We supply drum kits to working players and want a 14 x 5½ inch wood-shell snare drum under our own name.
Players set it in a stand, tune it themselves and carry it to every job.

1. Volume is 3,000 a year. Works cost is to stay under €120 with heads and wires, tooling spread over five years.
2. The shell is 139.7 mm deep, within 0.8 mm. It takes any standard 14 inch head: ring 355.6 mm bore, 368.6 mm outside, 8 mm high.
3. Each head may pull 4.8 kN in all round its rim. Once tuned, each needs at least 5 mm of further take-up for stretch.
4. Everything the player tightens by tool must suit a standard drum key (5 mm square).
5. Twenty snare wires, sold as a standard set, with at least 280 mm of free wire on the lower head. Allow 60 N of pull on the set.
6. One hand throws the wires on and off, with no more than 30 N. Throwing off gives at least 4 mm of slack at every setting. The wires stay on while the drum is played.
7. Wire tension is trimmed by hand during a song, at least 4 mm tighter and 4 mm slacker than the middle setting.
8. The ring of the upper head can be shortened by hand from outside. When off, whatever does this stands at least 2 mm clear of the head.
9. Mass is under 4.5 kg. With the wires on, the drum fits a bag 480 mm across and 200 mm deep.
10. It lives on damp stages and in vans. Nothing may buzz or shake loose, and the throw-off must survive a 100 N knock at the end of its handle.

Our shop has presses, lathes, mills, routers, laminating and steam-bending gear, and a laser cutter. Regular suppliers do casting in sand and dies, plastic and rubber moulding, metal spinning, extrusion, forging, cold heading, springs, textiles, plating and painting.

# The design

**1. What pulls on the drum**

The heads dominate: 4.8 kN each, against 60 N from the wires. The head pull sizes the hoops, rods and shell. The wire pull sizes only the throw-off and its anchor. The 100 N knock is the throw-off's worst load.

**2. A thin shell, stiff at its ends**

The two hoops squeeze the shell lengthwise. A 4 mm wall has 4,360 mm² of section, so 4,800 / 4,360 = 1.1 MPa. Strength is no issue; staying round is. An 8 mm wall would add about 0.4 kg. I keep three birch plies at 4 mm and glue a 6 x 20 mm beech ring inside each end, about 0.16 kg for the pair.

Over its 0.5 mm acetate wrap the shell is 352 mm across, which leaves 1.8 mm all round inside the head ring. The bearing edge has a 2 mm outside round and a 1 mm inside bevel. Two beds, 1.8 mm deep, let the wires lie flat on the lower head. Both heads seal on the wood, so a brass eyelet vents the shell and also holds the badge.

**3. Eight tuning points, and lugs that cancel their own load**

Six points would mean 800 N a rod and 201 mm between rods. Eight give 600 N and 151 mm, so load times span falls by more than 40%. Ten would add four rods and four nuts for little gain.

Separate lugs for each head would need 16 castings. With the rod 16 mm off the wall, each would also tip on thin ply with 600 x 16 = 9,600 N·mm. One double-ended lug takes an upper and a lower rod in line. Their pulls oppose, and its two M4 screws carry only the difference. With one head off, that is the full 600 N. Eight castings from one die also suit the cost limit.

**4. Nuts that find the rod**

Threads cut straight into the zinc would wear out the whole lug. Instead, a loose steel nut sits in a pocket at each end, its flat-sided flange stopping it from turning, and tilts to meet the rod. It gives 11 mm of No. 12-24 thread, two diameters. Its barrel is 7.2 mm over a 5.5 mm thread: 600 N / 17 mm² = 35 MPa. The wall is only 0.85 mm, which I accept for a slim lug. A squeezed rubber block behind each nut stops it from rattling.

**5. Cast hoops with a gate for the wires**

A flanged steel hoop would be lighter, but the strap's gate would cut through its bending section with nothing to replace it. A zinc die casting includes ears and ledge, and its wall can swell from 3.8 to 7 mm at each gate. The price is mass: about 94 mm² round 1,156 mm, or 0.73 kg a hoop before its ears and gates. The total still allows it.

**6. One moving end for the wires**

Releasing both ends would keep the wires level, but needs a second mechanism and a linkage across the drum. The cost limit decides for a throw-off on one side and a fixed butt opposite.

A cam would rub under full pull for its whole stroke. I use a toggle: a 9 mm crank on the lever, a 14 mm link and a sliding plunger. With the wires on, it stands 10° past centre against a stop, so their pull holds it shut. A 70° throw drops the plunger 6.6 mm. A 6 mm crank would drop it only 3.9 mm, already too little.

The strap leaves the carrier at a slant, from 29 mm along and 13 mm out from the hoop's corner. Its run shortens from 31.8 to 25.9 mm, giving 5.9 mm of slack. Mounted 7 mm lower, the throw-off would give only 2.2 mm with the knob right back and the lower hoop drawn 7 mm further. The butt sits at the same height, so both straps are alike.

The greatest leverage against the hand is 10.8 mm. With 60 N of wire pull and up to 15 N from the carrier spring, 75 x 10.8 / 47 = 17 N at the paddle, before friction. A wave washer under the pivot screw brakes the lever. There is no detent.

**7. Trimming without losing the setting**

The knob turns an M4 screw in a carrier that cannot turn, because its skids straddle a track on the body. The carrier rises 5 mm to a shoulder or falls 7 mm until the screw leaves it. A coil spring keeps the knob seated when the wires are slack. Each woven strap is doubled through the wire set's end plate and squeezed under a bar by two key-headed screws.

**8. Damping from inside**

A clamp on the hoop would stand in the way of sticks. Two felts under the upper head sit on a spring arm instead. An outside knob draws a nut toward the wall, and the arm lifts the felts. The arm's spring loads the thread, so the setting stays. Both controls share one knob casting.

**9. How 3,000 drums a year are made**

- Shell: plies laminated on a former, edges routed, holes drilled in one jig. This wants one wall thickness.
- Beech rings: steam-bent laths, so a plain section.
- Hoops, lugs, strainer body, lever, carrier, butt, knobs: zinc die castings, chromed. They need draft, and hollows open to the hidden side.
- Rods, clamp screws, swivel nuts: cold-headed steel, so modest collars.
- Plunger, knob screws, shoulder screws, damper nut, eyelet: turned from bar.
- Link, clamp bars, crossbar: cut from sheet, with no forming tools.
- Damper arm: formed spring strip.
- Carrier spring: coiled wire.
- Nut retainers: moulded rubber. Buffer, felts and wrap: die-cut. Straps: hot-cut tape.
- Badge: cut from aluminium sheet and rolled.

Bought: both heads, the 20-strand wire set, screws, nuts, washers, clips and rivets.

**10. Order of assembly**

1. Glue in the rings and wind on the wrap; set badge and eyelet.
2. Load each lug with two nuts and two rubber blocks, then screw it on from inside.
3. Build the throw-off on the bench; fit it and the butt.
4. Fit the damper knob and its screw, then the arm with its felts, then the nuts. This must precede the heads.
5. Fit the lower head, hoop and rods, with the gates in line with the throw-off.
6. Fit the upper head, hoop and rods.
7. Lay on the wires, thread the straps and clamp them.

**11. Check against the brief**

- Cost: not costed. Castings, bought parts, shop time and tooling over 15,000 drums must be added up before release. The shared lug and knob, and the single moving end, serve it.
- Shell depth: met, 139.7 mm. Standard heads: met, 1.8 mm clear all round; the hoop skirt is 372 mm inside.
- Head pull: 35 MPa in the nut, whose steel yields above 200 MPa; the hoops at their gates, the shell's roundness and a lug with one head off are to be tested.
- Take-up: met, 7 mm at both heads. The lower ring then stands 8 mm from the strainer.
- Drum key: met, 5 mm squares on rods and clamp screws.
- Free wire: met, 280 mm between the end plates, on strands 298 mm long. Strands of 296 mm would leave 278 mm, so the set is bought by the length between its plates: at least 280 mm.
- Throwing force: 17 N before friction; to be tested dry.
- Slack: 5.9 mm at the middle setting. With the knob right back and the lower hoop drawn its full 7 mm, √(15² + 13²) - √(8.4² + 13²) = 4.4 mm is left. The throw-off's height brings its knob and paddle near the upper hoop: 4.5 mm from paddle to hoop when that one is drawn 7 mm too. The strap's own stretch comes off the slack, so it is to be measured with 60 N on the wires. If it tops 0.3 mm, the crank and the knob's 6.5 mm gap to its buffer must grow to keep the 4 mm.
- Staying on: to be tested. Wire pull alone holds the paddle with 60 x 2.56 / 47 = 3.3 N; the washer adds to that.
- Trim: met, 4.6 mm of strap tighter and 6.2 mm slacker, or 4.4 and 5.7 mm with the lower hoop drawn 7 mm. At the slack limit the screw leaves the carrier. That stays open: the model has no stop there, and needs one beyond 4 mm slacker.
- Damper clearance: to be tested. Hinging at its root, the arm gives 2.4 x 69 / 39 = 4.2 mm.
- Mass: met, 3.8 kg.
- Bag: met, 430 mm over the clamp screws and 173 mm over the hoops.
- Buzz and loosening: to be tested.
- Damp: not shown. The model names no sealer for the wood and no plating for the carrier spring; both must be specified.
- 100 N knock: to be tested. The open stop sees 100 x 55 / 9 = 610 N. The pivot screw, with its 3 mm neck, sees both forces, about 700 N; its bending must be worked out first.

Stood on edge, the drum tips on a slight slope. It belongs in its stand.

design.py (build123d, millimetres) builds the pieces and their assembly, and ends with product, the parts list, where each made piece names the folder of its shop programs. Its other words: bodies: what moves as one, the first standing still; joins: how the copies of a body hold; joints: a tree, each at 0 in the pose drawn; holds_by: the pair that keeps a setting, or hand, or load; flexible: thin and springy; stops: copies that meet at the end of a range; loops: pins that close a linkage; couples: gears, screws, belts and cables; followers: pushed along until they touch; springs: their two ends; order: each copy with the way it comes from, and how far; show: about six seconds of the product at work; comes_out: pulls right out; flexes: a piece that bends as the hinge; slings: cloth or cord fast to two bodies; in_place: wound, tied or threaded where it sits; limbs: a latch, tab or flap that bends as part of its piece; yearly: how many are made in a year; spec: the ratings, loads, sizes and flows of such a product. Part 1 of 2:

FILE: design.py
"""Wood-shell snare drum, 14 x 5.5 inch, with a side-lever strainer and an internal damper."""
from math import acos, atan2, cos, degrees, hypot, radians, sin, sqrt, tan

from build123d import *

# Rings are built about the drum's axis, Z toward the batter head. Fittings are built on the wrap: X along the drum, Z outward.

DRAFT, CORE_DRAFT, CORE_ROUND = 1.5, 2, 0.5
M4_CLEAR, M3_RELIEF, M4_RELIEF = 4.5, (2.3, 1.2), (3, 1.2)  # relief: diameter, width
M3, M4, NO_12 = (3, 0.5), (4, 0.7), (5.5, 25.4 / 24)  # diameter, pitch; No. 12-24 is the standard tension rod thread

# Shell
DEPTH, SHELL_R, PLY = 139.7, 175.5, 4  # takes standard 14 inch heads
EDGE, BORE_R = DEPTH / 2, SHELL_R - PLY
EDGE_ROUND, EDGE_BEVEL = 2, 1  # bearing edge
BED_W, BED_DEEP, BED_BLEND = 127, 1.8, 300  # snare beds
BED_R = BED_W**2 / (8 * BED_DEEP) + BED_DEEP / 2
RING_T, RING_H, RING_BEVEL, RING_SUNK = 6, 20, 5, 3  # reinforcing rings
WRAP_T, WRAP_W, WRAP_PLAY = 0.5, 127, 1  # its holes are wider than the shell's
WRAP_R = SHELL_R + WRAP_T
LUG_ANGLES = [22.5 + 45 * k for k in range(8)]
STRAINER_ANGLE, BUTT_ANGLE, BADGE_ANGLE, DAMPER_ANGLE = 180, 0, 135, 40
RAISED = 7  # strainer and butt sit this far up the drum, so that the straps still slacken with the snare hoop drawn down
BADGE_L, BADGE_W, BADGE_T, BADGE_CORNER, VENT_X, VENT_D = 47, 34, 0.5, 4, 8.5, 8
EYELET_D, EYELET_BORE, EYELET_FLANGE, EYELET_LIP = 7.8, 6.5, 11, 1
EYELET_GRIP = WRAP_R + BADGE_T - sqrt(BORE_R**2 - (EYELET_FLANGE / 2) ** 2)
BOSS_D, BOSS_L, BOSS_TAP, BOSS_HOLE = 8, 3.5, 9.5, 8.5  # bosses of the fittings, in the shell's holes
WASHER_D, WASHER_T, WAVE_T, SHELL_SCREW_L = 15, 1.5, 0.5, 10

# Heads and hoops
BATTER_T, SNARE_T = 0.25, 0.075  # films of the two heads
HEAD_R, HEAD_W, HEAD_H = 177.8, 6.5, 8  # ring of a standard 14 inch head: 355.6 bore, 368.6 outside
LEDGE, HOOP_TOP, HOOP_R, HOOP_T = 61, 80, 180, 3.8
BEAD_R, BEAD_LOW, BEAD_TOP, SKIRT_R = 189, 55.5, 64, 186  # the skirt takes head rings up to 371 across
ROD_R, EAR_D, EAR_BLEND, EAR_HOLE = 192, 14, 6, 7
GATE_W, GATE_T, GATE_TOP, GATE_RUN, WINDOW_W, WINDOW_TOP = 64, 7, 93, 56, 48, 87  # the wall swells toward each gate from GATE_RUN to either side
KEY_AF, KEY_D, KEY_L = 5, 6.4, 7  # square for a standard drum key
ROD_L, ROD_PLAIN, ROD_COLLAR, ROD_WASHER = 38, 8, (8.5, 4.5), (5.8, 11, 1.2)

# Lug
LUG_HALF, LUG_FOOT, LUG_AXIS, LUG_SHOULDER, LUG_RIDGE = 39, 30, ROD_R - WRAP_R, 13, 19.2
LUG_WAIST, LUG_CREASE, LUG_PEAK, LUG_TIP = (0, 2.4), (20, 7.25), (23, 7.3), (LUG_HALF, 6)  # place and radius of the crown
LUG_BOSSES, LUG_POCKET, LUG_ROOM, LUG_BORE, LUG_RECESS = (-14, 14), (19, 31), 10, 7.8, 3  # a nut's pocket from and to, and its width
SWIVEL_D, SWIVEL_L, SWIVEL_FLANGE, SWIVEL_T = 7.2, 8, (7.4, 9.6, 1.5), 3  # swivel nut: barrel and flange
RETAINER_L, RETAINER_BORE = LUG_POCKET[1] - LUG_POCKET[0] - SWIVEL_T + 0.4, 6  # squeezed in behind the nut
ROD_UNSCREW = LUG_POCKET[1] + SWIVEL_L + ROD_L - BEAD_TOP - ROD_WASHER[2]

# Strainer, drawn with the snares on; its base ends 15 short of the head's ring, which is tuned down toward it
AXIS, BARREL_R, BARREL_X, NOSE_R, NOSE_X = 21, 9.5, (-16, 13), 8, -27
BASE_X, BASE_W, BASE_H, TRACK_H = -45, 25, 13.5, 15.5
BODY_BOSSES, BUTT_BOSSES, FOOT = (-33, 3), (-31, -15), 1
PLUNGER_D, PLUNGER_X, BORE_FLOOR, SPRING_FLOOR, SPRING_ROOM, SCREW_WAY = 15, (-3, 20.5), -11, -15.5, 10, 5.2
PIVOT_X, CRANK, LINK_L, PAST_CENTRE, THROW = -18, 9, 14, 10, 70  # toggle
PIVOT_D, PIN_D, LINK_W, LINK_T, LINK_Y, PLAY, CAST_PLAY = 6, 5, 8.5, 2, 10, 0.06, 0.25
HUB_Y, HUB_D, WEB_D, LEVER_Y, LEVER_T, LEVER_W = 12.2, 13, 9.6, 14, 3.5, 9.5
PADDLE_X, PADDLE_W, PADDLE_SPLAY = (21, 37), 14, 4.5
REST_X, STOP_W, HEEL_L, HEEL_D, HEEL_ANGLE = 9, 6, 11, 7, 235  # the lever's stops
PIN_SEAT, PIN_SPOT, PLUNGER_EDGE, WAVE_GAP = 7, 6, 0.4, 0.8  # the link pin's shoulder is screwed down on a spot face; a wave washer, 1.6 high when free, brakes the lever
PIVOT_SCREW = (M4, M4_RELIEF, 7, (PIVOT_D - PLAY, LEVER_Y + LEVER_T - HUB_Y + WAVE_GAP), (11, 2))  # thread, relief, their length, shoulder, head
LINK_PIN = (M3, M3_RELIEF, 4.2, (PIN_D - PLAY, HUB_Y - PIN_SEAT), (7.5, 1.5))
SLOT_CUT = 1
KNOB_D, KNOB_H, KNOB_DISH, STUDS, STUD_D, STUD_ROWS = 22, 11, (17, 0.8), 16, 4, (3.5, 7)
KNOB_HOLE, KNOB_GRIP, NYLON_T = 4.9, 6.5, 1
BUFFER_BORE, BUFFER_D, BUFFER_T = 15.2, 21.2, 2
CLAMP_X, CLAMP_Z, CLAMP_PITCH, CLAMP_W, CLAMP_T = -38, 25.5, 27, 8, 3
STEM_D, STEM_TOP, CARRIER_BACK, STEM_ENGAGED, TRIM = 8.6, -30, 17, 7, 5  # after TRIM the stem meets the screw's shoulder, just inside the nose
SKID_W, SKID_END, SKID_PLAY = 2.8, -28, 0.3
CLAMP_SCREW_L, CLAMP_PLAIN, CLAMP_COLLAR = 11, 1.5, (7.5, 2.5)
KNOB_SEAT = KNOB_GRIP - 0.25  # the screw is pressed home in the drill's cone
KNOB_X = PLUNGER_X[1] + NYLON_T
SHANK_D, CLIP_T, CLIP_GROOVE, GROOVE_W = 5, 0.7, 4, 0.75  # the knobs' screws, grooved for a DIN 6799 clip
CLIP_X = PLUNGER_X[0] - 0.4 - CLIP_T
TENSION_SCREW = (KNOB_X + KNOB_GRIP - STEM_TOP + STEM_ENGAGED, KNOB_X + KNOB_GRIP - CLIP_X, STEM_ENGAGED + TRIM)  # length, groove from the top, shoulder from the tip
UNSCREW = STEM_ENGAGED + M4[1]
SPRING_D, SPRING_WIRE, SPRING_FREE, SPRING_L = 8.5, 0.7, 30, SPRING_FLOOR - STEM_TOP
BUTT_TOP, BUTT_THREAD = -8, 10


def pin_x(angle):
    """Where the plunger's pin stands with the crank so many degrees out from the dead centre."""
    return PIVOT_X + CRANK * cos(radians(angle)) + sqrt(LINK_L**2 - (CRANK * sin(radians(angle))) ** 2)


CRANK_X, CRANK_Z = PIVOT_X + CRANK * cos(radians(PAST_CENTRE)), AXIS - CRANK * sin(radians(PAST_CENTRE))
PIN_X = pin_x(-PAST_CENTRE)
HEEL_X, HEEL_Z = PIVOT_X + HEEL_L * cos(radians(HEEL_ANGLE + THROW)), AXIS + HEEL_L * sin(radians(HEEL_ANGLE + THROW))
STOPS = [(REST_X, AXIS - LEVER_W / 2), (HEEL_X + (HEEL_D + STOP_W) / 2 - (HEEL_Z - FOOT) * tan(radians(DRAFT)), HEEL_Z + 3)]  # place and height
DROP = PIN_X - pin_x(THROW - PAST_CENTRE)

# Snares
STRANDS, STRAND_PITCH, STRAND_L, STRAND_D, STRAND_WIRE = 20, 3, 298, 1.4, 0.5  # a standard 14 inch set
PLATE_R, PLATE_L, PLATE_W, PLATE_T, SLOT_X, SLOT_W = 140, 20, 64, 0.8, 14, 3
STRAP_W, STRAP_T, STRAP_BEND, STRAP_GAP = 16, 0.5, 0.8, 0.55
FILM_H = EDGE + SNARE_T
SNARE_SWING = 0.9
BAR_Z = CLAMP_Z + 1.5 * STRAP_T  # the screws squeeze the doubled strap by a quarter

# Damper: two pads on a crossbar lie behind the batter head
PAD_D, PAD_T, PAD_PITCH, PAD_R = 20, 5, 58, 102
CROSSBAR_W, CROSSBAR_T, RIVET_HOLE, RIVET_PITCH = 10, 1, 3.2, 9
ARM_W, ARM_T, ARM_BEND, ARM_SCREWS, ARM_ROOT, ARM_SWING, ARM_PRELOAD = 16, 0.8, 4, (-39, -26), -19, 4, 6
ARM_WASHER, ARM_SCREW_L, JAM_T = (4.3, 12, 1), 16, 2.2
ARM_FOOT = sqrt(BORE_R**2 - (ARM_W / 2) ** 2) - WRAP_R - ARM_T / 2
ARM_TOP, ARM_STEP, DAMPER_X = EDGE - PAD_T - CROSSBAR_T - ARM_T / 2, -18, 20
ARM_PATH = [(-45, ARM_FOOT), (ARM_ROOT, ARM_FOOT), (DAMPER_X - 12, ARM_STEP), (DAMPER_X + 12, ARM_STEP),
            (ARM_TOP, PAD_R - WRAP_R + 16), (ARM_TOP, PAD_R - WRAP_R - 11)]
NUT_D, NUT_T, NECK_D, NECK_L, NECK_AF = 12, 3, 9, 3, 7
ARM_SLOT = (NECK_D + 2, NECK_AF + 0.4, 1)
NUT_Z, NUT_TRAVEL, NUT_PRESS = ARM_STEP - ARM_T / 2 - NUT_T, 2.4, 0.9  # drawn with the pads just touching: travel off the head, and on into it
FELT_D, FELT_BORE, FELT_T, FELT_SQUEEZE = 14, 5.5, 3, 0.9  # a felt washer takes up the wall's tolerance
DAMPER_WASHER_Z = BORE_R - WRAP_R - FELT_T + FELT_SQUEEZE - 1
CLIP_Z, DAMPER_TIP = DAMPER_WASHER_Z - CLIP_T, -32.5
DAMPER_SCREW = (NYLON_T + KNOB_GRIP - DAMPER_TIP, NYLON_T + KNOB_GRIP - CLIP_Z, NUT_Z + NUT_T + NECK_L + NUT_PRESS - DAMPER_TIP)

# Holes through wrap and shell: angle, place along the drum, diameter
FIXINGS = [*[(a, x) for a in LUG_ANGLES for x in LUG_BOSSES], *[(STRAINER_ANGLE, x + RAISED) for x in BODY_BOSSES], *[(BUTT_ANGLE, x + RAISED) for x in BUTT_BOSSES]]
WALL_HOLES = [*[(a, x, BOSS_HOLE) for a, x in FIXINGS], (BADGE_ANGLE, VENT_X, VENT_D), (DAMPER_ANGLE, DAMPER_X, 5.5), *[(DAMPER_ANGLE, x, M4_CLEAR) for x in ARM_SCREWS]]

OVER = Rot(180, 0, 0)
UP, DOWN = (Align.CENTER, Align.CENTER, Align.MIN), (Align.CENTER, Align.CENTER, Align.MAX)


def wall(angle, x=0, z=0):
    """A place on the wrap: X along the drum, Z outward."""
    return Rot(0, 0, angle) * Plane((WRAP_R + z, 0, x), x_dir=(0, 0, 1), z_dir=(1, 0, 0)).location


def turned(*outline):
    """A round body from its half section (r, z)."""
    with BuildPart() as body:
        with BuildSketch(Plane.XZ):
            with BuildLine():
                Polyline(*outline, close=True)
            make_face()
        revolve()
    return body.part


def tube(bore, outside, length):
    return turned((bore / 2, 0), (outside / 2, 0), (outside / 2, length), (bore / 2, length))


def blind_hole(d, depth):
    """A drilled hole from z = 0 upward, with the drill's point."""
    return turned((0, 0), (d / 2, 0), (d / 2, depth), (0, depth + 0.3 * d))


def tapped_hole(thread, depth):
    """A blind thread from z = 0 upward, drilled two pitches deeper."""
    d, pitch = thread
    return blind_hole(d - pitch, depth + 2 * pitch) + tube(0, d, depth)


def strip(path, bend, thickness, width):
    """A bent strip along a path in XZ."""
    with BuildPart() as body:
        with BuildSketch(Plane.XZ):
            with BuildLine():
                FilletPolyline(*path, radius=bend)
            trace(line_width=thickness)
        extrude(amount=width / 2, both=True)
    return body.part


def drafted(plan, height, under=0, angle=DRAFT):
    """A sketch raised by height with draft, and continued straight down by under."""
    with BuildPart() as body:
        for face in plan.sketch.faces():
            with BuildPart() as block:
                extrude(face, height, dir=(0, 0, 1))
                draft(block.faces().sort_by(Axis.Z)[1:-1], Plane(face.center(), z_dir=(0, 0, height)), angle)
            if under:
                extrude(face, under, dir=(0, 0, -1))
    return body.part


def cored(plan, height):
    """A pocket in a die casting: drafted, with a rounded floor."""
    pocket = drafted(plan, height, angle=CORE_DRAFT)
    return pocket.fillet(CORE_ROUND, pocket.edges().group_by(Axis.Z)[-1])


def wrap_room():
    """What the drum takes from the foot of a fitting."""
    return Solid.make_cylinder(WRAP_R, DEPTH, Plane((-EDGE, 0, -WRAP_R), x_dir=(0, 0, -1), z_dir=(1, 0, 0)))


def boss(top):
    """A screw boss that enters the shell."""
    return turned((0, -BOSS_L), (BOSS_D / 2, -BOSS_L), (BOSS_D / 2 + (top + BOSS_L) * tan(radians(1)), top), (0, top))


def on_rim(edge, radius):
    """Whether an edge runs round an end of the shell at that radius."""
    return all(abs(hypot((edge @ t).X, (edge @ t).Y) - radius) < 0.01 for t in (0, 0.5, 1)) and abs((edge @ 0.5).Z) > EDGE - 2 * BED_DEEP


def shell_side():
    """The shell seen along the snares, with a bed blended into its lower edge."""
    with BuildSketch() as side:
        Rectangle(2 * WRAP_R, DEPTH)
        with Locations((0, BED_DEEP - EDGE - BED_R)):
            Circle(BED_R, mode=Mode.SUBTRACT)
        fillet([v for v in side.vertices() if 1 < abs(v.X) < BED_W], BED_BLEND)
    return side.sketch


def make_shell():
    with BuildPart() as shell:
        with BuildSketch(Plane.YZ):
            add(shell_side())
        extrude(amount=WRAP_R, both=True)
        with Locations((0, 0, -DEPTH)):
            add(tube(2 * BORE_R, 2 * SHELL_R, 2 * DEPTH), mode=Mode.INTERSECT)
        fillet(shell.edges().filter_by(lambda edge: on_rim(edge, SHELL_R)), EDGE_ROUND)  # round and bevel run on through the beds
        chamfer(shell.edges().filter_by(lambda edge: on_rim(edge, BORE_R)), EDGE_BEVEL)
        for angle, x, d in WALL_HOLES:
            with Locations(wall(angle, x)):
                Cylinder(d / 2, 4 * PLY, mode=Mode.SUBTRACT)
    return shell.part


def make_reinforcing_ring():
    with BuildPart() as ring:
        with BuildSketch(Plane.XZ) as section:
            with Locations((BORE_R - RING_T / 2, -RING_H / 2)):
                Rectangle(RING_T, RING_H)
            chamfer(section.vertices().group_by(Axis.Y)[-1].sort_by(Axis.X)[0], RING_BEVEL)
        revolve()
    return ring.part


def make_wrap():
    with BuildPart() as wrap:
        Cylinder(WRAP_R, WRAP_W)
        Cylinder(SHELL_R, WRAP_W, mode=Mode.SUBTRACT)
        for angle, x, d in WALL_HOLES:
            with Locations(wall(angle, x)):
                Cylinder((d + WRAP_PLAY) / 2, PLY, mode=Mode.SUBTRACT)
    return wrap.part


def make_badge():
    with BuildPart() as badge:
        with Locations(Pos(0, 0, -WRAP_R) * Rot(0, 90, 0)):
            Cylinder(WRAP_R + BADGE_T, DEPTH)
        add(wrap_room(), mode=Mode.SUBTRACT)
        with BuildSketch():
            RectangleRounded(BADGE_L, BADGE_W, BADGE_CORNER)
            with Locations((VENT_X, 0)):
                Circle(VENT_D / 2, mode=Mode.SUBTRACT)
        extrude(amount=PLY, both=True, mode=Mode.INTERSECT)
    return badge.part


def make_eyelet(rolled=True):
    """The tail is rolled over inside the shell; before that it is straight."""
    with BuildPart() as eyelet:
        Cylinder(EYELET_FLANGE / 2, EYELET_LIP, align=UP)
        chamfer(eyelet.edges().sort_by(Axis.Z)[-1], 0.5)
        tail = EYELET_LIP / 2 * (1 if rolled else (EYELET_FLANGE**2 - EYELET_BORE**2) / (EYELET_D**2 - EYELET_BORE**2))
        Cylinder(EYELET_D / 2, EYELET_GRIP + tail, align=DOWN)
        if rolled:
            with Locations((0, 0, -EYELET_GRIP)):
                Cylinder(EYELET_FLANGE / 2, tail, align=DOWN)
        Hole(EYELET_BORE / 2)
    return eyelet.part


def under_film(t=0):
    """All that lies under a film of that thickness: flat across the drum, round the bearing edge, down to the ring."""
    centre, knee = Vector(SHELL_R - EDGE_ROUND, EDGE - EDGE_ROUND), Vector(HEAD_R + 1, LEDGE)
    slope = atan2(knee.Y - centre.Y, knee.X - centre.X) + acos(EDGE_ROUND / (knee - centre).length)
    crown, shoulder = (centre + Vector(x, y) * (EDGE_ROUND + t) for x, y in ((0, 1), (cos(slope), sin(slope))))
    with BuildPart() as body:
        with BuildSketch(Plane.XZ):
            with BuildLine():
                Polyline(shoulder, knee + (t / cos(slope), 0), (0, LEDGE), (0, EDGE + t), crown)
                RadiusArc(crown, shoulder, EDGE_ROUND + t)
            make_face()
        revolve()
    return body.part


def film(t):
    with BuildPart() as skin:  # drawn as formed, not pulled into the snare beds
        add(under_film(t))
        add(under_film(), mode=Mode.SUBTRACT)
    return skin.part


def head_ring():
    with BuildPart() as ring:  # an aluminium channel, with the film's punched rim locked in its resin
        add(Pos(0, 0, LEDGE - HEAD_H) * tube(2 * HEAD_R, 2 * (HEAD_R + HEAD_W), HEAD_H))
        fillet(ring.edges().group_by(Axis.Z)[0], 1.5)
    return ring.part


def hoop_wall(top):
    """The hoop's drafted wall, from the ledge up to a rounded rim."""
    inner, outer, foot = (lambda z: HOOP_R + (z - LEDGE) * tan(radians(1))), (lambda z: HOOP_R + HOOP_T - (z - BEAD_TOP) * tan(radians(1.5))), BEAD_R - 2.6
    with BuildPart() as rim:
        with BuildSketch(Plane.XZ) as section:
            Polygon((HOOP_R, LEDGE), (foot - 1.4, LEDGE), (foot, BEAD_TOP - 1), (foot, BEAD_TOP), (outer(BEAD_TOP), BEAD_TOP), (outer(top), top), (inner(top), top), align=None)
            fillet(section.vertices().group_by(Axis.Y)[-1], 1.1)
            fillet(section.vertices().filter_by_position(Axis.Y, BEAD_TOP, BEAD_TOP + 1).sort_by(Axis.X)[0], 1.8)
        revolve()
    return rim.part


def gate_swell(top):
    """A crescent outside the wall at each gate: posts and bridge carry the ring's bending past the window."""
    rise = HOOP_R + GATE_T - sqrt((HOOP_R + HOOP_T) ** 2 - GATE_RUN**2)
    radius = (GATE_RUN**2 + rise**2) / (2 * rise)
    with BuildPart() as swell:
        with Locations((HOOP_R + GATE_T - radius, 0, BEAD_TOP - 1)):
            Cone(radius, radius - (top - BEAD_TOP) * tan(radians(1)), top - BEAD_TOP + 1, align=UP, rotation=(0, 0, 180))
        fillet(swell.edges().sort_by(Axis.Z)[-1], 1.5)
        Cylinder(HOOP_R + HOOP_T / 2, 2 * DEPTH, rotation=(0, 0, 90), mode=Mode.SUBTRACT)
        mirror(about=Plane.YZ)
    return swell.part


def make_batter_hoop():
    with BuildPart() as hoop:
        with BuildSketch(Plane.XY.offset(BEAD_LOW)) as plan:  # bead and ears
            Circle(BEAD_R)
            with PolarLocations(ROD_R, len(LUG_ANGLES), LUG_ANGLES[0]):
                Circle(EAR_D / 2)
            fillet([v for v in plan.vertices() if abs(Vector(v).length - BEAD_R) < 0.01 and abs(v.Y) > 1], EAR_BLEND)
        extrude(amount=BEAD_TOP - BEAD_LOW)
        fillet(hoop.edges().group_by(Axis.Z)[0], 2.2)
        fillet(hoop.edges().group_by(Axis.Z)[-1], 2.5)
        add(turned((0, BEAD_LOW), (SKIRT_R + 0.2, BEAD_LOW), (SKIRT_R, LEDGE), (HOOP_R + 1, LEDGE), (HOOP_R + 1, BEAD_TOP), (0, BEAD_TOP)), mode=Mode.SUBTRACT)
        add(hoop_wall(HOOP_TOP))
        fillet(hoop.edges().filter_by_position(Axis.Z, LEDGE, LEDGE).sort_by(SortBy.LENGTH)[-1], CORE_ROUND)
        with PolarLocations(ROD_R, len(LUG_ANGLES), LUG_ANGLES[0]):
            add(turned((0, BEAD_LOW), (EAR_HOLE / 2 + 0.25, BEAD_LOW), (EAR_HOLE / 2, LEDGE), (EAR_HOLE / 2 + 0.15, BEAD_TOP), (0, BEAD_TOP)), mode=Mode.SUBTRACT)
    return hoop.part


def gate_window():
    """The way for a strap through the snare hoop; it widens outward."""
    with BuildPart() as window:
        with BuildSketch(Plane.YZ.offset(BEAD_R + 2)):
            with Locations((0, (BEAD_TOP + WINDOW_TOP - 0.4) / 2)):
                RectangleRounded(WINDOW_W + 0.6, WINDOW_TOP - BEAD_TOP + 1, 1.5)
        extrude(amount=-15, taper=DRAFT)
    return window.part


def make_snare_hoop():
    with BuildPart() as gates:
        add([hoop_wall(GATE_TOP), gate_swell(GATE_TOP)])
        with BuildSketch(Plane.YZ) as outline:
            half = [(GATE_W / 2 + 11, LEDGE), (GATE_W / 2 + 11, HOOP_TOP - 1.5), (GATE_W / 2 + 2, HOOP_TOP - 1.5), (GATE_W / 2 - 2, GATE_TOP)]
            Polygon(*half, *[(-y, z) for y, z in half[::-1]], align=None)
            fillet(outline.vertices().group_by(Axis.Y)[-1], 4)
            fillet([v for v in outline.vertices() if v.Y < HOOP_TOP and abs(v.X) < GATE_W / 2 + 3], 10)
        extrude(amount=BEAD_R, both=True, mode=Mode.INTERSECT)
    with BuildPart() as hoop:
        add(make_batter_hoop())
        add(gate_swell(HOOP_TOP))
        add(gates.part)
        with PolarLocations(0, 2):
            add(gate_window(), mode=Mode.SUBTRACT)
    return hoop.part

def make_lug(drilled=True):
    with BuildPart() as lug:
        with BuildSketch(Plane.XY.offset(LUG_AXIS)):  # crown: two bullets round the rods, pinched at the waist
            with BuildLine():
                Polyline(LUG_TIP, (LUG_HALF, 0), (0, 0), LUG_WAIST, LUG_CREASE)
                ThreePointArc(LUG_CREASE, LUG_PEAK, LUG_TIP)
            make_face()
        revolve(axis=Axis((0, 0, LUG_AXIS), (1, 0, 0)), revolution_arc=180)
        mirror(about=Plane.YZ)
        extrude(lug.faces().sort_by(Axis.Z)[0], LUG_AXIS - LUG_SHOULDER)
        with BuildSketch(Plane.YZ):  # ridge with its two facets
            Polygon((-LUG_CREASE[1], LUG_SHOULDER), (LUG_CREASE[1], LUG_SHOULDER), (0, LUG_RIDGE), align=None)
        extrude(amount=LUG_CREASE[0], both=True)
        with BuildSketch(Plane.XY.offset(LUG_SHOULDER), mode=Mode.PRIVATE) as plan:
            add(lug.faces().sort_by(Axis.Z)[0].moved(Pos(0, 0, -LUG_SHOULDER)))
        add(drafted(plan, -LUG_SHOULDER - FOOT))
        with BuildSketch(Plane.XZ):  # overhanging ends, steep round the rods
            half = [(LUG_FOOT - 1, -2), (LUG_HALF - 0.1, LUG_SHOULDER - 0.5), (LUG_HALF - 0.1, LUG_SHOULDER), (LUG_HALF - 0.5, 2 * LUG_AXIS)]
            Polygon(*half, *[(-x, z) for x, z in half[::-1]], align=None)
        extrude(amount=LUG_AXIS, both=True, mode=Mode.INTERSECT)
        add(wrap_room(), mode=Mode.SUBTRACT)
        with Locations(*[(x, 0, 0) for x in LUG_BOSSES]):
            add(boss(FOOT))
        add(lug_room(), mode=Mode.SUBTRACT)
        add(lug_bores(), mode=Mode.SUBTRACT)
        if drilled:
            with Locations(*[(x, 0, -BOSS_L) for x in LUG_BOSSES]):
                add(tapped_hole(M4, BOSS_TAP), mode=Mode.SUBTRACT)
    return lug.part


def lug_room():
    """The lug's hollows, open to the shell: one between the bosses, and at each end a pocket for a swivel nut with a low mouth under the overhang."""
    (back, seat), slope = LUG_POCKET, (LUG_AXIS + 2) * tan(radians(CORE_DRAFT))
    with BuildPart() as room:
        with BuildSketch(Plane.XY.offset(-2), mode=Mode.PRIVATE) as pockets:
            with GridLocations(back + seat, 0, 2, 1):
                RectangleRounded(seat - back + 2 * slope, LUG_ROOM + 2 * slope, 1.3)
        add(cored(pockets, LUG_AXIS + SWIVEL_FLANGE[0] / 2 + 2.3))
        with BuildSketch(Plane.XY.offset(-2), mode=Mode.PRIVATE) as recesses:
            with GridLocations(seat + LUG_HALF, 0, 2, 1):
                RectangleRounded(2 * (LUG_HALF - seat), LUG_ROOM, 1.3)
        add(cored(recesses, LUG_RECESS + 2))
        with BuildSketch(Plane.XY.offset(-2), mode=Mode.PRIVATE) as middle:
            RectangleRounded(2 * LUG_BOSSES[1] - BOSS_D - 0.5, LUG_ROOM, 1.5)
        add(cored(middle, LUG_SHOULDER + 2.5))
    return room.part


def lug_bores(past=1):
    """The cored ways for the nuts' barrels, which widen outward so that the nuts can swivel; each runs on, narrower, over a screw boss."""
    inner, step, outer, slope = LUG_BOSSES[1] - 3, LUG_POCKET[1] - 1, LUG_HALF + past, tan(radians(CORE_DRAFT))
    pilot, seat = RETAINER_BORE / 2, LUG_BORE / 2
    bore = Pos(0, 0, LUG_AXIS) * Rot(0, 90, 0) * turned(
        (0, inner), (pilot - (step - inner) * slope, inner), (pilot, step), (seat, step), (seat + (outer - step) * slope, outer), (0, outer))
    return [bore, Rot(0, 0, 180) * bore]


def make_swivel_nut(drilled=True):
    with BuildPart() as nut:
        with BuildSketch():
            RectangleRounded(*SWIVEL_FLANGE)
        extrude(amount=-SWIVEL_T)
        Cylinder(SWIVEL_D / 2, SWIVEL_L, align=UP)
        if drilled:
            Hole(NO_12[0] / 2)
    return nut.part


def make_nut_retainer():
    """A rubber block that stands on the wrap and keeps a swivel nut in its seat, and quiet."""
    height = LUG_AXIS + SWIVEL_FLANGE[0] / 2
    with BuildPart() as block:
        with BuildSketch(mode=Mode.PRIVATE) as plan:
            with Locations((LUG_AXIS - height / 2, 0)):
                RectangleRounded(height, LUG_ROOM - 0.4, 1.5)
        add(drafted(plan, -RETAINER_L, angle=1))
        Cone(RETAINER_BORE / 2, RETAINER_BORE / 2 + 0.2, RETAINER_L, align=DOWN, mode=Mode.SUBTRACT)
    return block.part


def key_outline(shank, length, collar):
    """Half section of a drum-key screw before its square is formed."""
    r, (d, h) = shank / 2, collar
    return [(0, -length), (r - 0.4, -length), (r, 0.4 - length), (r, 0), (d / 2, 0), (d / 2, h - 1), (d / 2 - 0.5, h - 0.3),
            (KEY_D / 2, h), (KEY_D / 2, h + KEY_L - 0.6), (KEY_D / 2 - 0.9, h + KEY_L), (0, h + KEY_L)]


def key_screw(thread, length, collar):
    with BuildPart() as screw:
        add(turned(*key_outline(thread[0], length, collar)))
        with BuildSketch(Plane.XY.offset(collar[1])):
            Circle(KEY_D)
            Rectangle(KEY_AF, KEY_AF, mode=Mode.SUBTRACT)
        extrude(amount=KEY_L, mode=Mode.SUBTRACT)
    return screw.part


def make_tension_rod():
    return key_screw(NO_12, ROD_L, ROD_COLLAR)


def make_clamp_screw():
    return key_screw(M4, CLAMP_SCREW_L, CLAMP_COLLAR)


def along_barrel(x):
    return Pos(x, 0, AXIS) * Rot(0, 90, 0)


def across_barrel(x, y, z=AXIS):
    """On the lever's side of the strainer, Z pointing away from the barrel."""
    return Pos(x, -y, z) * Rot(90, 0, 0)


def pin_slot():
    """The slot that keeps the plunger from turning."""
    with BuildPart() as slot:
        with BuildSketch(Plane.XZ.offset(PIN_SEAT - 1)):
            SlotCenterPoint((PIN_X - DROP / 2, AXIS), (PIN_X + 0.6, AXIS), PIN_D + 0.1)
        extrude(amount=HUB_Y - PIN_SEAT + 1, taper=-DRAFT)
    return slot.part


def barrel(radius, low, top, edge):
    """A length of the strainer's barrel, round on top, with its lower end rounded off."""
    with BuildPart() as length:
        with BuildSketch(Plane.YZ.offset(low)):
            with BuildLine():
                Polyline((radius, AXIS), (radius + 0.2, BASE_H - 2), (-radius - 0.2, BASE_H - 2), (-radius, AXIS))
                RadiusArc((-radius, AXIS), (radius, AXIS), radius)
            make_face()
        extrude(amount=top - low)
        fillet(length.faces().sort_by(Axis.X)[0].edges().sort_by(Axis.Z)[1:], edge)
    return length.part


def make_strainer_body(drilled=True):
    low, top = BARREL_X
    with BuildPart() as body:
        with BuildSketch(Plane.XY.offset(FOOT), mode=Mode.PRIVATE) as base:
            with Locations(((BASE_X + top + 3) / 2, 0)):
                RectangleRounded(top + 3 - BASE_X, BASE_W, 2)
        add(drafted(base, BASE_H - FOOT, 2 * FOOT))
        fillet(body.edges().group_by(Axis.Z)[-1], 0.8)
        split(bisect_by=Plane.YZ.offset(top), keep=Keep.BOTTOM)
        add([barrel(BARREL_R, low, top, 2.5), barrel(NOSE_R, NOSE_X, low + 3, 1.5)])
        with BuildSketch(Plane.XY.offset(BASE_H - 1), mode=Mode.PRIVATE) as track:  # the carrier's skids straddle it
            with Locations(((BASE_X + NOSE_X + 5) / 2, 0)):
                RectangleRounded(NOSE_X - BASE_X + 2, 2 * NOSE_R, 1)
        add(drafted(track, TRACK_H - BASE_H + 1))
        for x, height in STOPS:
            with BuildSketch(Plane.XY.offset(FOOT), mode=Mode.PRIVATE) as post:
                with Locations((x, -LEVER_Y - 0.3)):
                    RectangleRounded(STOP_W, 6.6, 1)
            add(drafted(post, height - FOOT, 2 * FOOT))
        with BuildSketch(Plane.XZ):  # pivot boss
            with BuildLine():
                Polyline((PIVOT_X + 4, AXIS), (PIVOT_X + 4.2, BASE_H - 2), (PIVOT_X - 4.2, BASE_H - 2), (PIVOT_X - 4, AXIS))
                RadiusArc((PIVOT_X - 4, AXIS), (PIVOT_X + 4, AXIS), 4)
            make_face()
        extrude(amount=HUB_Y)
        add(wrap_room(), mode=Mode.SUBTRACT)
        with BuildSketch(Plane.XY.offset(-2), mode=Mode.PRIVATE) as room:
            with Locations(((BASE_X + top) / 2, 0)):
                RectangleRounded(top - BASE_X - 5, BASE_W - 5, 1.5)
        with BuildSketch(Plane.XY.offset(BASE_H - 3), mode=Mode.PRIVATE) as under_pivot:
            with Locations((PIVOT_X, 1.2 - NOSE_R)):
                RectangleRounded(4.8, 5, 1.2)
        add([cored(room, BASE_H - 0.2), cored(under_pivot, AXIS - BASE_H - 1.5)], mode=Mode.SUBTRACT)
        with Locations(*[(x, 0, 0) for x in BODY_BOSSES]):
            add(boss(BASE_H - 2))
        add([spring_pocket(), pin_slot()], mode=Mode.SUBTRACT)
        if drilled:
            with Locations(*[(x, 0, -BOSS_L) for x in BODY_BOSSES]):
                add(tapped_hole(M4, BOSS_TAP), mode=Mode.SUBTRACT)
            with Locations(along_barrel(top) * OVER):
                add(blind_hole(PLUNGER_D, top - BORE_FLOOR), mode=Mode.SUBTRACT)
            with Locations(across_barrel(PIVOT_X, 0)):
                Cylinder(M4[0] / 2, BASE_W, align=UP, mode=Mode.SUBTRACT)
    return body.part


def spring_pocket():
    """The cored pocket in the nose, and the screw's way on through the web."""
    room, way = SPRING_ROOM / 2, SCREW_WAY / 2
    return along_barrel(0) * turned((0, NOSE_X), (room + 0.2, NOSE_X), (room - 0.2, SPRING_FLOOR), (way + 0.3, SPRING_FLOOR), (way + 0.1, BORE_FLOOR - 1), (0, BORE_FLOOR - 1))


def make_plunger():
    with BuildPart() as plunger:
        Cylinder((PLUNGER_D - PLAY) / 2, PLUNGER_X[1] - PLUNGER_X[0], align=UP)
        chamfer(plunger.edges().filter_by(GeomType.CIRCLE), PLUNGER_EDGE)
        Hole(SCREW_WAY / 2)
        for d, start in ((M3[0], 0), (PIN_SPOT, PIN_SEAT)):  # thread and spot face for the link pin
            with BuildSketch(Plane.XZ.offset(start)):
                with Locations((0, PIN_X - PLUNGER_X[0])):
                    Circle(d / 2)
            extrude(amount=PLUNGER_D, mode=Mode.SUBTRACT)
    return plunger.part


def lever_plan(thickness):
    """The lever seen from outside the drum: straight beside the barrel, then splayed away from the knob."""
    face = [(PIVOT_X - DEPTH, -LEVER_Y), (PADDLE_X[0], -LEVER_Y), (4 * PADDLE_X[1] - 3 * PADDLE_X[0], -LEVER_Y - 4 * PADDLE_SPLAY)]
    with BuildPart() as plan:
        with BuildSketch():
            with BuildLine():
                inner = FilletPolyline(*face, radius=10)
                outer = FilletPolyline(*[(x, y - thickness) for x, y in face], radius=10)
                Line(inner @ 0, outer @ 0)
                Line(inner @ 1, outer @ 1)
            make_face()
        extrude(amount=DEPTH, both=True)
    return plan.part


def make_lever(drilled=True):
    with BuildPart() as lever:
        with BuildSketch(Plane.XZ) as outline:
            half = [(PIVOT_X, LEVER_W / 2), (PADDLE_X[0] - 4, LEVER_W / 2), (PADDLE_X[1], PADDLE_W / 2)]
            Polygon(*[(x, AXIS - z) for x, z in half], *[(x, AXIS + z) for x, z in half[::-1]], align=None)
            fillet(outline.vertices().group_by(Axis.X)[-1], 2.5)
            fillet(outline.vertices().group_by(Axis.X)[1], 20)
            with Locations((PIVOT_X, AXIS)):
                Circle(HUB_D / 2)
                with PolarLocations(HEEL_L / 2, 1, HEEL_ANGLE):
                    SlotCenterToCenter(HEEL_L, HEEL_D)
            fillet(outline.vertices().filter_by(lambda v: PIVOT_X + 1 < v.X < PIVOT_X + HUB_D / 2), 6)
        extrude(amount=2 * BASE_W)
        add(lever_plan(LEVER_T), mode=Mode.INTERSECT)
        show = lever.faces().filter_by(lambda face: face.normal_at().Y < -0.5)
        fillet([edge for edge in show.edges() if sum(edge in face.edges() for face in show) == 1], 1.2)
        with BuildSketch(Plane.XZ.offset(HUB_Y)):  # crank web
            SlotCenterPoint(((PIVOT_X + CRANK_X) / 2, (AXIS + CRANK_Z) / 2), (CRANK_X, CRANK_Z), PIN_D + 0.8)
            with Locations((PIVOT_X, AXIS)):
                Circle(WEB_D / 2)
        extrude(amount=LEVER_Y - HUB_Y)
        with Locations(across_barrel(CRANK_X, LINK_Y - 0.1, CRANK_Z)):
            Cylinder((PIN_D - CAST_PLAY) / 2, HUB_Y - LINK_Y + 0.1, align=UP)
        if drilled:
            with Locations(across_barrel(PIVOT_X, 0)):
                Hole(PIVOT_D / 2)
    return lever.part


def make_link():
    with BuildPart() as link:
        with BuildSketch():
            SlotCenterPoint((LINK_L / 2, 0), (0, 0), LINK_W)
            with Locations((0, 0), (LINK_L, 0)):
                Circle(PIN_D / 2, mode=Mode.SUBTRACT)
        extrude(amount=LINK_T)
    return link.part


def shoulder_screw(thread, relief, length, shoulder, head):
    """A slotted screw that hangs from the underside of its head."""
    r, (core, width), (d, neck), (head_d, high) = thread[0] / 2, relief, shoulder, head
    with BuildPart() as screw:
        add(turned((0, high), (head_d / 2 - 0.5, high), (head_d / 2, high - 0.5), (head_d / 2, 0), (d / 2, 0), (d / 2, -neck), (core / 2, -neck), (core / 2, -neck - width),
                   (r, -neck - width), (r, r - core / 2 - neck - length), (core / 2, -neck - length), (0, -neck - length)))
        with Locations((0, 0, high)):
            Box(head_d, SLOT_CUT, high, mode=Mode.SUBTRACT)
    return screw.part


def make_link_pin():
    return shoulder_screw(*LINK_PIN)


def make_pivot_screw():
    return shoulder_screw(*PIVOT_SCREW)


def make_knob(drilled=True):
    r, (low, high), (dish, sunk) = KNOB_D / 2, STUD_ROWS, KNOB_DISH
    with BuildPart() as knob:
        add(turned((0, 0), (r - 0.1, 0), (r, low), (r - 0.2, KNOB_H), (dish / 2, KNOB_H), (dish / 2 - sunk, KNOB_H - sunk), (0, KNOB_H - sunk)))
        fillet(knob.edges().group_by(Axis.Z)[-1].sort_by(SortBy.RADIUS)[-1], 1)
        with Locations((0, 0, low)), PolarLocations(r - 0.1, STUDS):  # the lower row of studs lies on the parting
            Sphere(STUD_D / 2, rotation=(0, 0, 180))
        with BuildPart(mode=Mode.PRIVATE) as stud:  # the upper row runs down between them
            Cone(STUD_D / 2 - 0.1, STUD_D / 2 - 0.2, high - low + 1.8, align=UP, rotation=(0, 0, 180))
            fillet(stud.edges().sort_by(Axis.Z)[-1], 1.7)
        with Locations((0, 0, low)), PolarLocations(r - 0.3, STUDS, 180 / STUDS):
            add(stud.part)
        room = turned((5.2, 0), (r - 2.2, 0), (r - 2.5, KNOB_H - 3), (5.5, KNOB_H - 3))
        add(room.fillet(CORE_ROUND, room.edges().group_by(Axis.Z)[-1]), mode=Mode.SUBTRACT)
        if drilled:
            add(blind_hole(KNOB_HOLE, KNOB_SEAT), mode=Mode.SUBTRACT)
    return knob.part


def knob_screw(length, groove, shoulder):
    """A screw that hangs from z = 0: a knurled end that is pressed into a knob, a groove for a clip, a shoulder that stops its nut, an M4 end."""
    r, (core, relief), step = SHANK_D / 2, M4_RELIEF, shoulder - length
    with BuildPart() as screw:
        add(turned((0, 0), (r - 0.5, 0), (r, -0.5), (r, step), (core / 2, step), (core / 2, step - relief), (M4[0] / 2, step - relief),
                   (M4[0] / 2, 0.5 - length), (core / 2, -length), (0, -length)))
        with Locations((0, 0, -groove)):
            add(tube(CLIP_GROOVE, 2 * SHANK_D, GROOVE_W), mode=Mode.SUBTRACT)
    return screw.part


def make_tension_screw():
    return knob_screw(*TENSION_SCREW)


def make_damper_screw():
    return knob_screw(*DAMPER_SCREW)


def make_buffer():
    return tube(BUFFER_BORE, BUFFER_D, BUFFER_T)


def make_carrier_spring():
    return tube(SPRING_D - 2 * SPRING_WIRE, SPRING_D, SPRING_L)  # a coiled wire


def make_carrier(drilled=True):
    with BuildPart() as carrier:
        with BuildSketch(Plane.XY.offset(AXIS), mode=Mode.PRIVATE) as plan:
            with Locations((CLAMP_X, 0)):
                Rectangle(CLAMP_W - 2.5, CLAMP_PITCH)
                with GridLocations(0, CLAMP_PITCH, 1, 2):
                    Circle(CLAMP_W / 2 + 0.1)
        add([drafted(plan, CLAMP_Z - AXIS), drafted(plan, CARRIER_BACK - AXIS)])
        with BuildSketch(Plane.XY.offset(AXIS), mode=Mode.PRIVATE) as skids:  # they keep it from turning, and take the strap's side pull and knocks off the screw
            with Locations(((CLAMP_X + SKID_END - 2) / 2, 0)), GridLocations(0, 2 * (NOSE_R + SKID_PLAY) + SKID_W, 1, 2):
                RectangleRounded(SKID_END - CLAMP_X + 2, SKID_W, 0.6)
        add(drafted(skids, BASE_H + SKID_PLAY - AXIS))
        with Locations(along_barrel(CLAMP_X - CLAMP_W / 2)):
            Cylinder(STEM_D / 2, STEM_TOP - CLAMP_X + CLAMP_W / 2, align=UP)
        if drilled:
            with Locations(along_barrel(0)):
                Cylinder(M4[0] / 2, DEPTH, mode=Mode.SUBTRACT)
            with Locations((CLAMP_X, 0, 0)), GridLocations(0, CLAMP_PITCH, 1, 2):
                Hole(M4[0] / 2)
    return carrier.part


def make_butt(drilled=True):
    with BuildSketch(Plane.XY.offset(FOOT)) as post:
        with Locations((CLAMP_X, 0)):
            SlotCenterToCenter(CLAMP_PITCH, CLAMP_W + 2, rotation=90)
    with BuildSketch(Plane.XY.offset(FOOT)) as tail:
        SlotCenterPoint(((CLAMP_X + BUTT_BOSSES[1]) / 2 + 2, 0), (BUTT_BOSSES[1], 0), 2 * (BUTT_TOP - BUTT_BOSSES[1]))
    with BuildSketch(Plane.XY.offset(-2)) as deep_room:
        with Locations((CLAMP_X - 0.4, 0)):
            SlotCenterToCenter(CLAMP_PITCH - 12, 5, rotation=90)
    with BuildSketch(Plane.XY.offset(-2)) as wells:
        with Locations((CLAMP_X, 0)), GridLocations(0, CLAMP_PITCH, 1, 2):
            Circle(3.1)
    with BuildSketch(Plane.XY.offset(-2)) as room:
        with Locations((sum(BUTT_BOSSES) / 2, 0)):
            RectangleRounded(BUTT_BOSSES[1] - BUTT_BOSSES[0] - BOSS_D - 1, 9, 1.5)
    with BuildPart() as butt:
        add([drafted(post, CLAMP_Z - FOOT, 3 * FOOT), drafted(tail, BASE_H - FOOT - 2, 3 * FOOT)])
        add([wrap_room(), cored(deep_room, CLAMP_Z - 0.5), cored(wells, CLAMP_Z - BUTT_THREAD + 2), cored(room, BASE_H - 2)], mode=Mode.SUBTRACT)
        with Locations(*[(x, 0, 0) for x in BUTT_BOSSES]):
            add(boss(FOOT))
        if drilled:
            with Locations(*[(x, 0, -BOSS_L) for x in BUTT_BOSSES]):
                add(tapped_hole(M4, BOSS_TAP), mode=Mode.SUBTRACT)
            with Locations((CLAMP_X, 0, 0)), GridLocations(0, CLAMP_PITCH, 1, 2):
                Hole(M4[0] / 2)
    return butt.part


def make_clamp_bar():
    with BuildPart() as bar:
        with BuildSketch():
            SlotCenterToCenter(CLAMP_PITCH, CLAMP_W + 0.5, rotation=90)
            with GridLocations(0, CLAMP_PITCH, 1, 2):
                Circle(M4_CLEAR / 2, mode=Mode.SUBTRACT)
        extrude(amount=CLAMP_T)
    return bar.part


def strap_path():
    """The doubled strap: from its tail over the clamp bar, through the gate, round the end plate's slot and back to the clamp."""
    clamp, over, face = CLAMP_Z + STRAP_T / 2 - 0.05, CLAMP_X + CLAMP_W / 2 + 0.8, BAR_Z + CLAMP_T + 0.5
    film, plate, slot = -FILM_H - RAISED - STRAP_T / 2, -FILM_H - RAISED - STRAND_D - PLATE_T - STRAP_T / 2, PLATE_R + SLOT_X + SLOT_W / 2 - WRAP_R - 0.5
    run = [(CLAMP_X - 6, clamp), (-BEAD_TOP - RAISED, BEAD_R - WRAP_R - 0.6), (film, -EDGE_ROUND)]
    back = [(x - STRAP_GAP * u, z + STRAP_GAP * v) for (x, z), (u, v) in zip(run, [(0.4, 1), (0.8, 0.7), (1, 0.2)])]
    return [(CLAMP_X - 2, face), (over, face), (over, clamp), *run, (film, slot), (plate, slot), (plate, PLATE_R + PLATE_L + 1 - WRAP_R),
            *back[::-1], (CLAMP_X + 3, clamp + STRAP_GAP)]


def make_strap():
    return strip(strap_path(), STRAP_BEND, STRAP_T, STRAP_W)


def end_plate():
    with BuildPart() as plate:
        with BuildSketch():
            with Locations((PLATE_L / 2, 0)):
                RectangleRounded(PLATE_L, PLATE_W, 2)
            with Locations((SLOT_X, 0)):
                SlotCenterToCenter(STRAP_W + 0.5, SLOT_W, rotation=90, mode=Mode.SUBTRACT)
        extrude(amount=PLATE_T)
    return plate.part


def snare_strand():
    return tube(STRAND_D - 2 * STRAND_WIRE, STRAND_D, STRAND_L)  # a coiled wire

def make_damper_arm():
    with BuildPart() as arm:
        add(strip(ARM_PATH, ARM_BEND, ARM_T, ARM_W))
        with BuildSketch():
            with Locations(*[(x, 0) for x in ARM_SCREWS]):
                Circle(M4_CLEAR / 2)
            with Locations((DAMPER_X, 0)):
                RectangleRounded(*ARM_SLOT)
        extrude(amount=ARM_STEP - 2, mode=Mode.SUBTRACT)
        with Locations(Pos(ARM_TOP, 0, PAD_R - WRAP_R) * Rot(0, 90, 0)), GridLocations(RIVET_PITCH, 0, 2, 1):
            Cylinder(RIVET_HOLE / 2, 4, mode=Mode.SUBTRACT)
    return arm.part


def make_crossbar():
    with BuildPart() as bar:
        with BuildSketch() as plan:
            Rectangle(CROSSBAR_W, PAD_PITCH)
            with GridLocations(0, PAD_PITCH, 1, 2):
                Circle(PAD_D / 2)
            Circle(PAD_D / 2)
            fillet([v for v in plan.vertices() if abs(abs(v.X) - CROSSBAR_W / 2) < 0.01], 4)
            with GridLocations(RIVET_PITCH, 0, 2, 1):
                Circle(RIVET_HOLE / 2, mode=Mode.SUBTRACT)
        extrude(amount=CROSSBAR_T)
    return bar.part


def make_felt_pad():
    return tube(0, PAD_D, PAD_T)


def make_felt_washer():
    return tube(FELT_BORE, FELT_D, FELT_T)


def make_damper_nut():
    with BuildPart() as nut:
        with BuildSketch():
            Circle(NECK_D / 2)
            Rectangle(NECK_D + 1, NECK_AF, mode=Mode.INTERSECT)
        extrude(amount=NUT_T + NECK_L)
        Cylinder(NUT_D / 2, NUT_T, align=UP)
        Hole(M4[0] / 2)
    return nut.part


# Standard parts
def make_pan_screw(length):
    return turned((0, -length), (1.55, -length), (2, 0.5 - length), (2, 0), (4, 0), (4, 1.4), (3.5, 2.4), (2.45, 3.1), (0, 3.1))


def make_nut(height, collar=0):
    """An M4 nut; a lock nut has a collar for its nylon ring."""
    with BuildPart() as nut:
        with BuildSketch():
            RegularPolygon(3.5, 6, major_radius=False)
        extrude(amount=height)
        Cylinder(3.1, height + collar, align=UP)
        Hole(M4[0] / 2)
    return nut.part


def make_clip():
    with BuildPart() as clip:
        add(tube(CLIP_GROOVE, 9, CLIP_T))
        with Locations((4, 0, 0)):
            Box(8, 3.4, 2, mode=Mode.SUBTRACT)
    return clip.part


def make_rivet():
    grip = ARM_T + CROSSBAR_T
    return turned((0, 1.8), (1.8, 1.2), (2.6, 0), (1.5, 0), (1.5, -grip), (2.6, -grip), (1.8, -grip - 1.2), (0, -grip - 1.8))


LEAN = LUG_ANGLES[0] - degrees(acos((BEAD_R - LUG_PEAK[1]) / ROD_R))
DRUM = Pos(0, 0, BEAD_R) * Rot(90, 0, 0) * Rot(0, 0, LEAN)
ENDS = [DRUM, DRUM * OVER]
STRAINER, BUTT, BADGE, DAMPER = (DRUM * wall(a, x) for a, x in ((STRAINER_ANGLE, RAISED), (BUTT_ANGLE, RAISED), (BADGE_ANGLE, 0), (DAMPER_ANGLE, 0)))
EARS = [end * Rot(0, 0, a) * Pos(ROD_R, 0, BEAD_TOP) for end in ENDS for a in LUG_ANGLES]
LUGS = [DRUM * wall(a) for a in LUG_ANGLES]
SEATS = [lug * Rot(0, 0, end) * Pos(LUG_POCKET[1] - 0.1, 0, LUG_AXIS) * Rot(0, 90, 0) for lug in LUGS for end in (0, 180)]
INSIDE = [DRUM * wall(a, x, sqrt(BORE_R**2 - (WASHER_D / 2) ** 2) - WRAP_R) * OVER for a, x in FIXINGS]
CLAMPS = [side * Pos(CLAMP_X, 0, BAR_Z) for side in (STRAINER, BUTT)]
KNOBS = [STRAINER * along_barrel(KNOB_X), DAMPER * Pos(DAMPER_X, 0, NYLON_T)]
CROSSBAR = DAMPER * Pos(ARM_TOP + ARM_T / 2, 0, PAD_R - WRAP_R) * Rot(0, 90, 0)

if __name__ == "__main__":
    ring, lug, rod, knob, strap = make_reinforcing_ring(), make_lug(), make_tension_rod(), make_knob(), make_strap()
    clamp_bar, clamp_screw, plate, strand, pad = make_clamp_bar(), make_clamp_screw(), end_plate(), snare_strand(), make_felt_pad()
    swivel_nut, retainer, arm_washer, head = make_swivel_nut(), make_nut_retainer(), tube(*ARM_WASHER), head_ring()
    clip, rod_washer, shell_washer, nylon = make_clip(), tube(*ROD_WASHER), tube(4.3, WASHER_D, WASHER_T), tube(5.3, 10, NYLON_T)
    shell_screw, arm_screw, lock_nut, wave, rivet = make_pan_screw(SHELL_SCREW_L), make_pan_screw(ARM_SCREW_L), make_nut(3.2, 1.8), tube(4.3, 9, WAVE_T), make_rivet()
    assembly = Compound(children=[
        DRUM * make_shell(),  # Shell-1
        *[end * Pos(0, 0, EDGE - RING_SUNK) * ring for end in ENDS],  # Reinforcing ring
        DRUM * make_wrap(),  # Wrap-1
        BADGE * make_badge(),  # Badge-1
        BADGE * Pos(VENT_X, 0, BADGE_T) * make_eyelet(),  # Eyelet-1
        *[place * lug for place in LUGS],  # Lug
        *[seat * swivel_nut for seat in SEATS],  # Swivel nut
        *[seat * Pos(0, 0, -SWIVEL_T) * retainer for seat in SEATS],  # Nut retainer
        *[place * shell_washer for place in INSIDE],  # Shell washer
        *[place * Pos(0, 0, WASHER_T) * wave for place in INSIDE],  # Spring washer
        *[place * Pos(0, 0, WASHER_T + WAVE_T) * shell_screw for place in INSIDE],  # Shell screw
        ENDS[0] * film(BATTER_T),  # Batter film-1
        ENDS[0] * head,  # Batter ring-1
        ENDS[1] * film(SNARE_T),  # Snare film-1
        ENDS[1] * head,  # Snare ring-1
        ENDS[0] * make_batter_hoop(),  # Batter hoop-1
        ENDS[1] * make_snare_hoop(),  # Snare hoop-1
        *[ear * rod_washer for ear in EARS],  # Rod washer
        *[ear * Pos(0, 0, ROD_WASHER[2]) * rod for ear in EARS],  # Tension rod
        STRAINER * make_strainer_body(),  # Strainer body-1
        STRAINER * along_barrel(BARREL_X[1]) * make_buffer(),  # Buffer-1
        STRAINER * along_barrel(PLUNGER_X[0]) * make_plunger(),  # Plunger-1
        STRAINER * make_lever(),  # Lever-1
        STRAINER * across_barrel(CRANK_X, LINK_Y, CRANK_Z) * Rot(0, 0, degrees(atan2(AXIS - CRANK_Z, PIN_X - CRANK_X))) * make_link(),  # Link-1
        STRAINER * across_barrel(PIN_X, HUB_Y) * make_link_pin(),  # Link pin-1
        STRAINER * across_barrel(PIVOT_X, LEVER_Y + LEVER_T) * tube(6.4, 12, WAVE_T),  # Lever washer-1
        STRAINER * across_barrel(PIVOT_X, LEVER_Y + LEVER_T + WAVE_GAP) * make_pivot_screw(),  # Pivot screw-1
        *[place * knob for place in KNOBS],  # Knob
        *[place * Pos(0, 0, -NYLON_T) * nylon for place in KNOBS],  # Friction washer
        KNOBS[0] * Pos(0, 0, KNOB_GRIP) * make_tension_screw(),  # Tension screw-1
        STRAINER * along_barrel(STEM_TOP) * make_carrier_spring(),  # Carrier spring-1
        STRAINER * make_carrier(),  # Carrier-1
        BUTT * make_butt(),  # Butt-1
        *[place * clamp_bar for place in CLAMPS],  # Clamp bar
        *[place * Pos(0, side * CLAMP_PITCH / 2, CLAMP_T) * clamp_screw for place in CLAMPS for side in (1, -1)],  # Clamp screw
        *[side * strap for side in (STRAINER, BUTT)],  # Strap
        *[DRUM * Rot(0, 0, a) * Pos(PLATE_R, 0, -FILM_H - STRAND_D - PLATE_T) * plate for a in (STRAINER_ANGLE, BUTT_ANGLE)],  # End plate
        *[DRUM * Pos(-STRAND_L / 2, (k - (STRANDS - 1) / 2) * STRAND_PITCH, -FILM_H - STRAND_D / 2) * Rot(0, 90, 0) * strand for k in range(STRANDS)],  # Snare strand
        DAMPER * make_damper_arm(),  # Damper arm-1
        CROSSBAR * make_crossbar(),  # Crossbar-1
        *[CROSSBAR * Pos(side * RIVET_PITCH / 2, 0, CROSSBAR_T) * rivet for side in (1, -1)],  # Rivet
        *[CROSSBAR * Pos(0, side * PAD_PITCH / 2, CROSSBAR_T) * pad for side in (1, -1)],  # Felt pad
        *[DAMPER * Pos(x, 0, 0) * arm_washer for x in ARM_SCREWS],  # Arm washer
        *[DAMPER * Pos(x, 0, ARM_WASHER[2]) * arm_screw for x in ARM_SCREWS],  # Arm screw
        *[DAMPER * Pos(x, 0, ARM_FOOT - ARM_T / 2) * OVER * lock_nut for x in ARM_SCREWS],  # Arm nut
        KNOBS[1] * Pos(0, 0, KNOB_GRIP) * make_damper_screw(),  # Damper screw-1
        DAMPER * Pos(DAMPER_X, 0, DAMPER_WASHER_Z + 1) * make_felt_washer(),  # Felt washer-1
        DAMPER * Pos(DAMPER_X, 0, DAMPER_WASHER_Z) * tube(5.3, 10, 1),  # Damper washer-1
        *[place * clip for place in (STRAINER * along_barrel(CLIP_X), DAMPER * Pos(DAMPER_X, 0, CLIP_Z))],  # Clip
        DAMPER * Pos(DAMPER_X, 0, NUT_Z) * make_damper_nut(),  # Damper nut-1
        DAMPER * Pos(DAMPER_X, 0, NUT_Z - NUT_TRAVEL) * OVER * make_nut(JAM_T),  # Jam nut-1
        DAMPER * Pos(DAMPER_X, 0, NUT_Z - NUT_TRAVEL - JAM_T) * OVER * lock_nut,  # Keeper nut-1
    ])


def at(place, *point):
    return (place * Pos(*point)).position


def way(place, *direction):
    return at(place, *direction) - place.position


def copies(name, count, first=1):
    return [f"{name}-{k}" for k in range(first, first + count)]


def made(name, material, finish, **more):
    return {name: {"folder": name.lower().replace(" ", "_"), "material": material, "finish": finish, **more}}


def put(names, place=None, direction=(0, 0, 1), travel=30):
    step = {"put": [names] if isinstance(names, str) else names}
    return {**step, "from": way(place, *direction), "travel": travel} if place else step


def thread(size, male, start, end):
    return {"male": male, "d": size[0], "pitch": size[1], "from": start, "to": end}


def boss_threads(places):
    return [thread(M4, False, (x, 0, -BOSS_L), (x, 0, BOSS_TAP - BOSS_L)) for x in places]


def clamp_threads():
    return [thread(M4, False, (CLAMP_X, y, CLAMP_Z), (CLAMP_X, y, CARRIER_BACK)) for y in (CLAMP_PITCH / 2, -CLAMP_PITCH / 2)]


def screw_thread(length, groove, shoulder):
    return [thread(M4, True, (0, 0, -length), (0, 0, shoulder - length))]
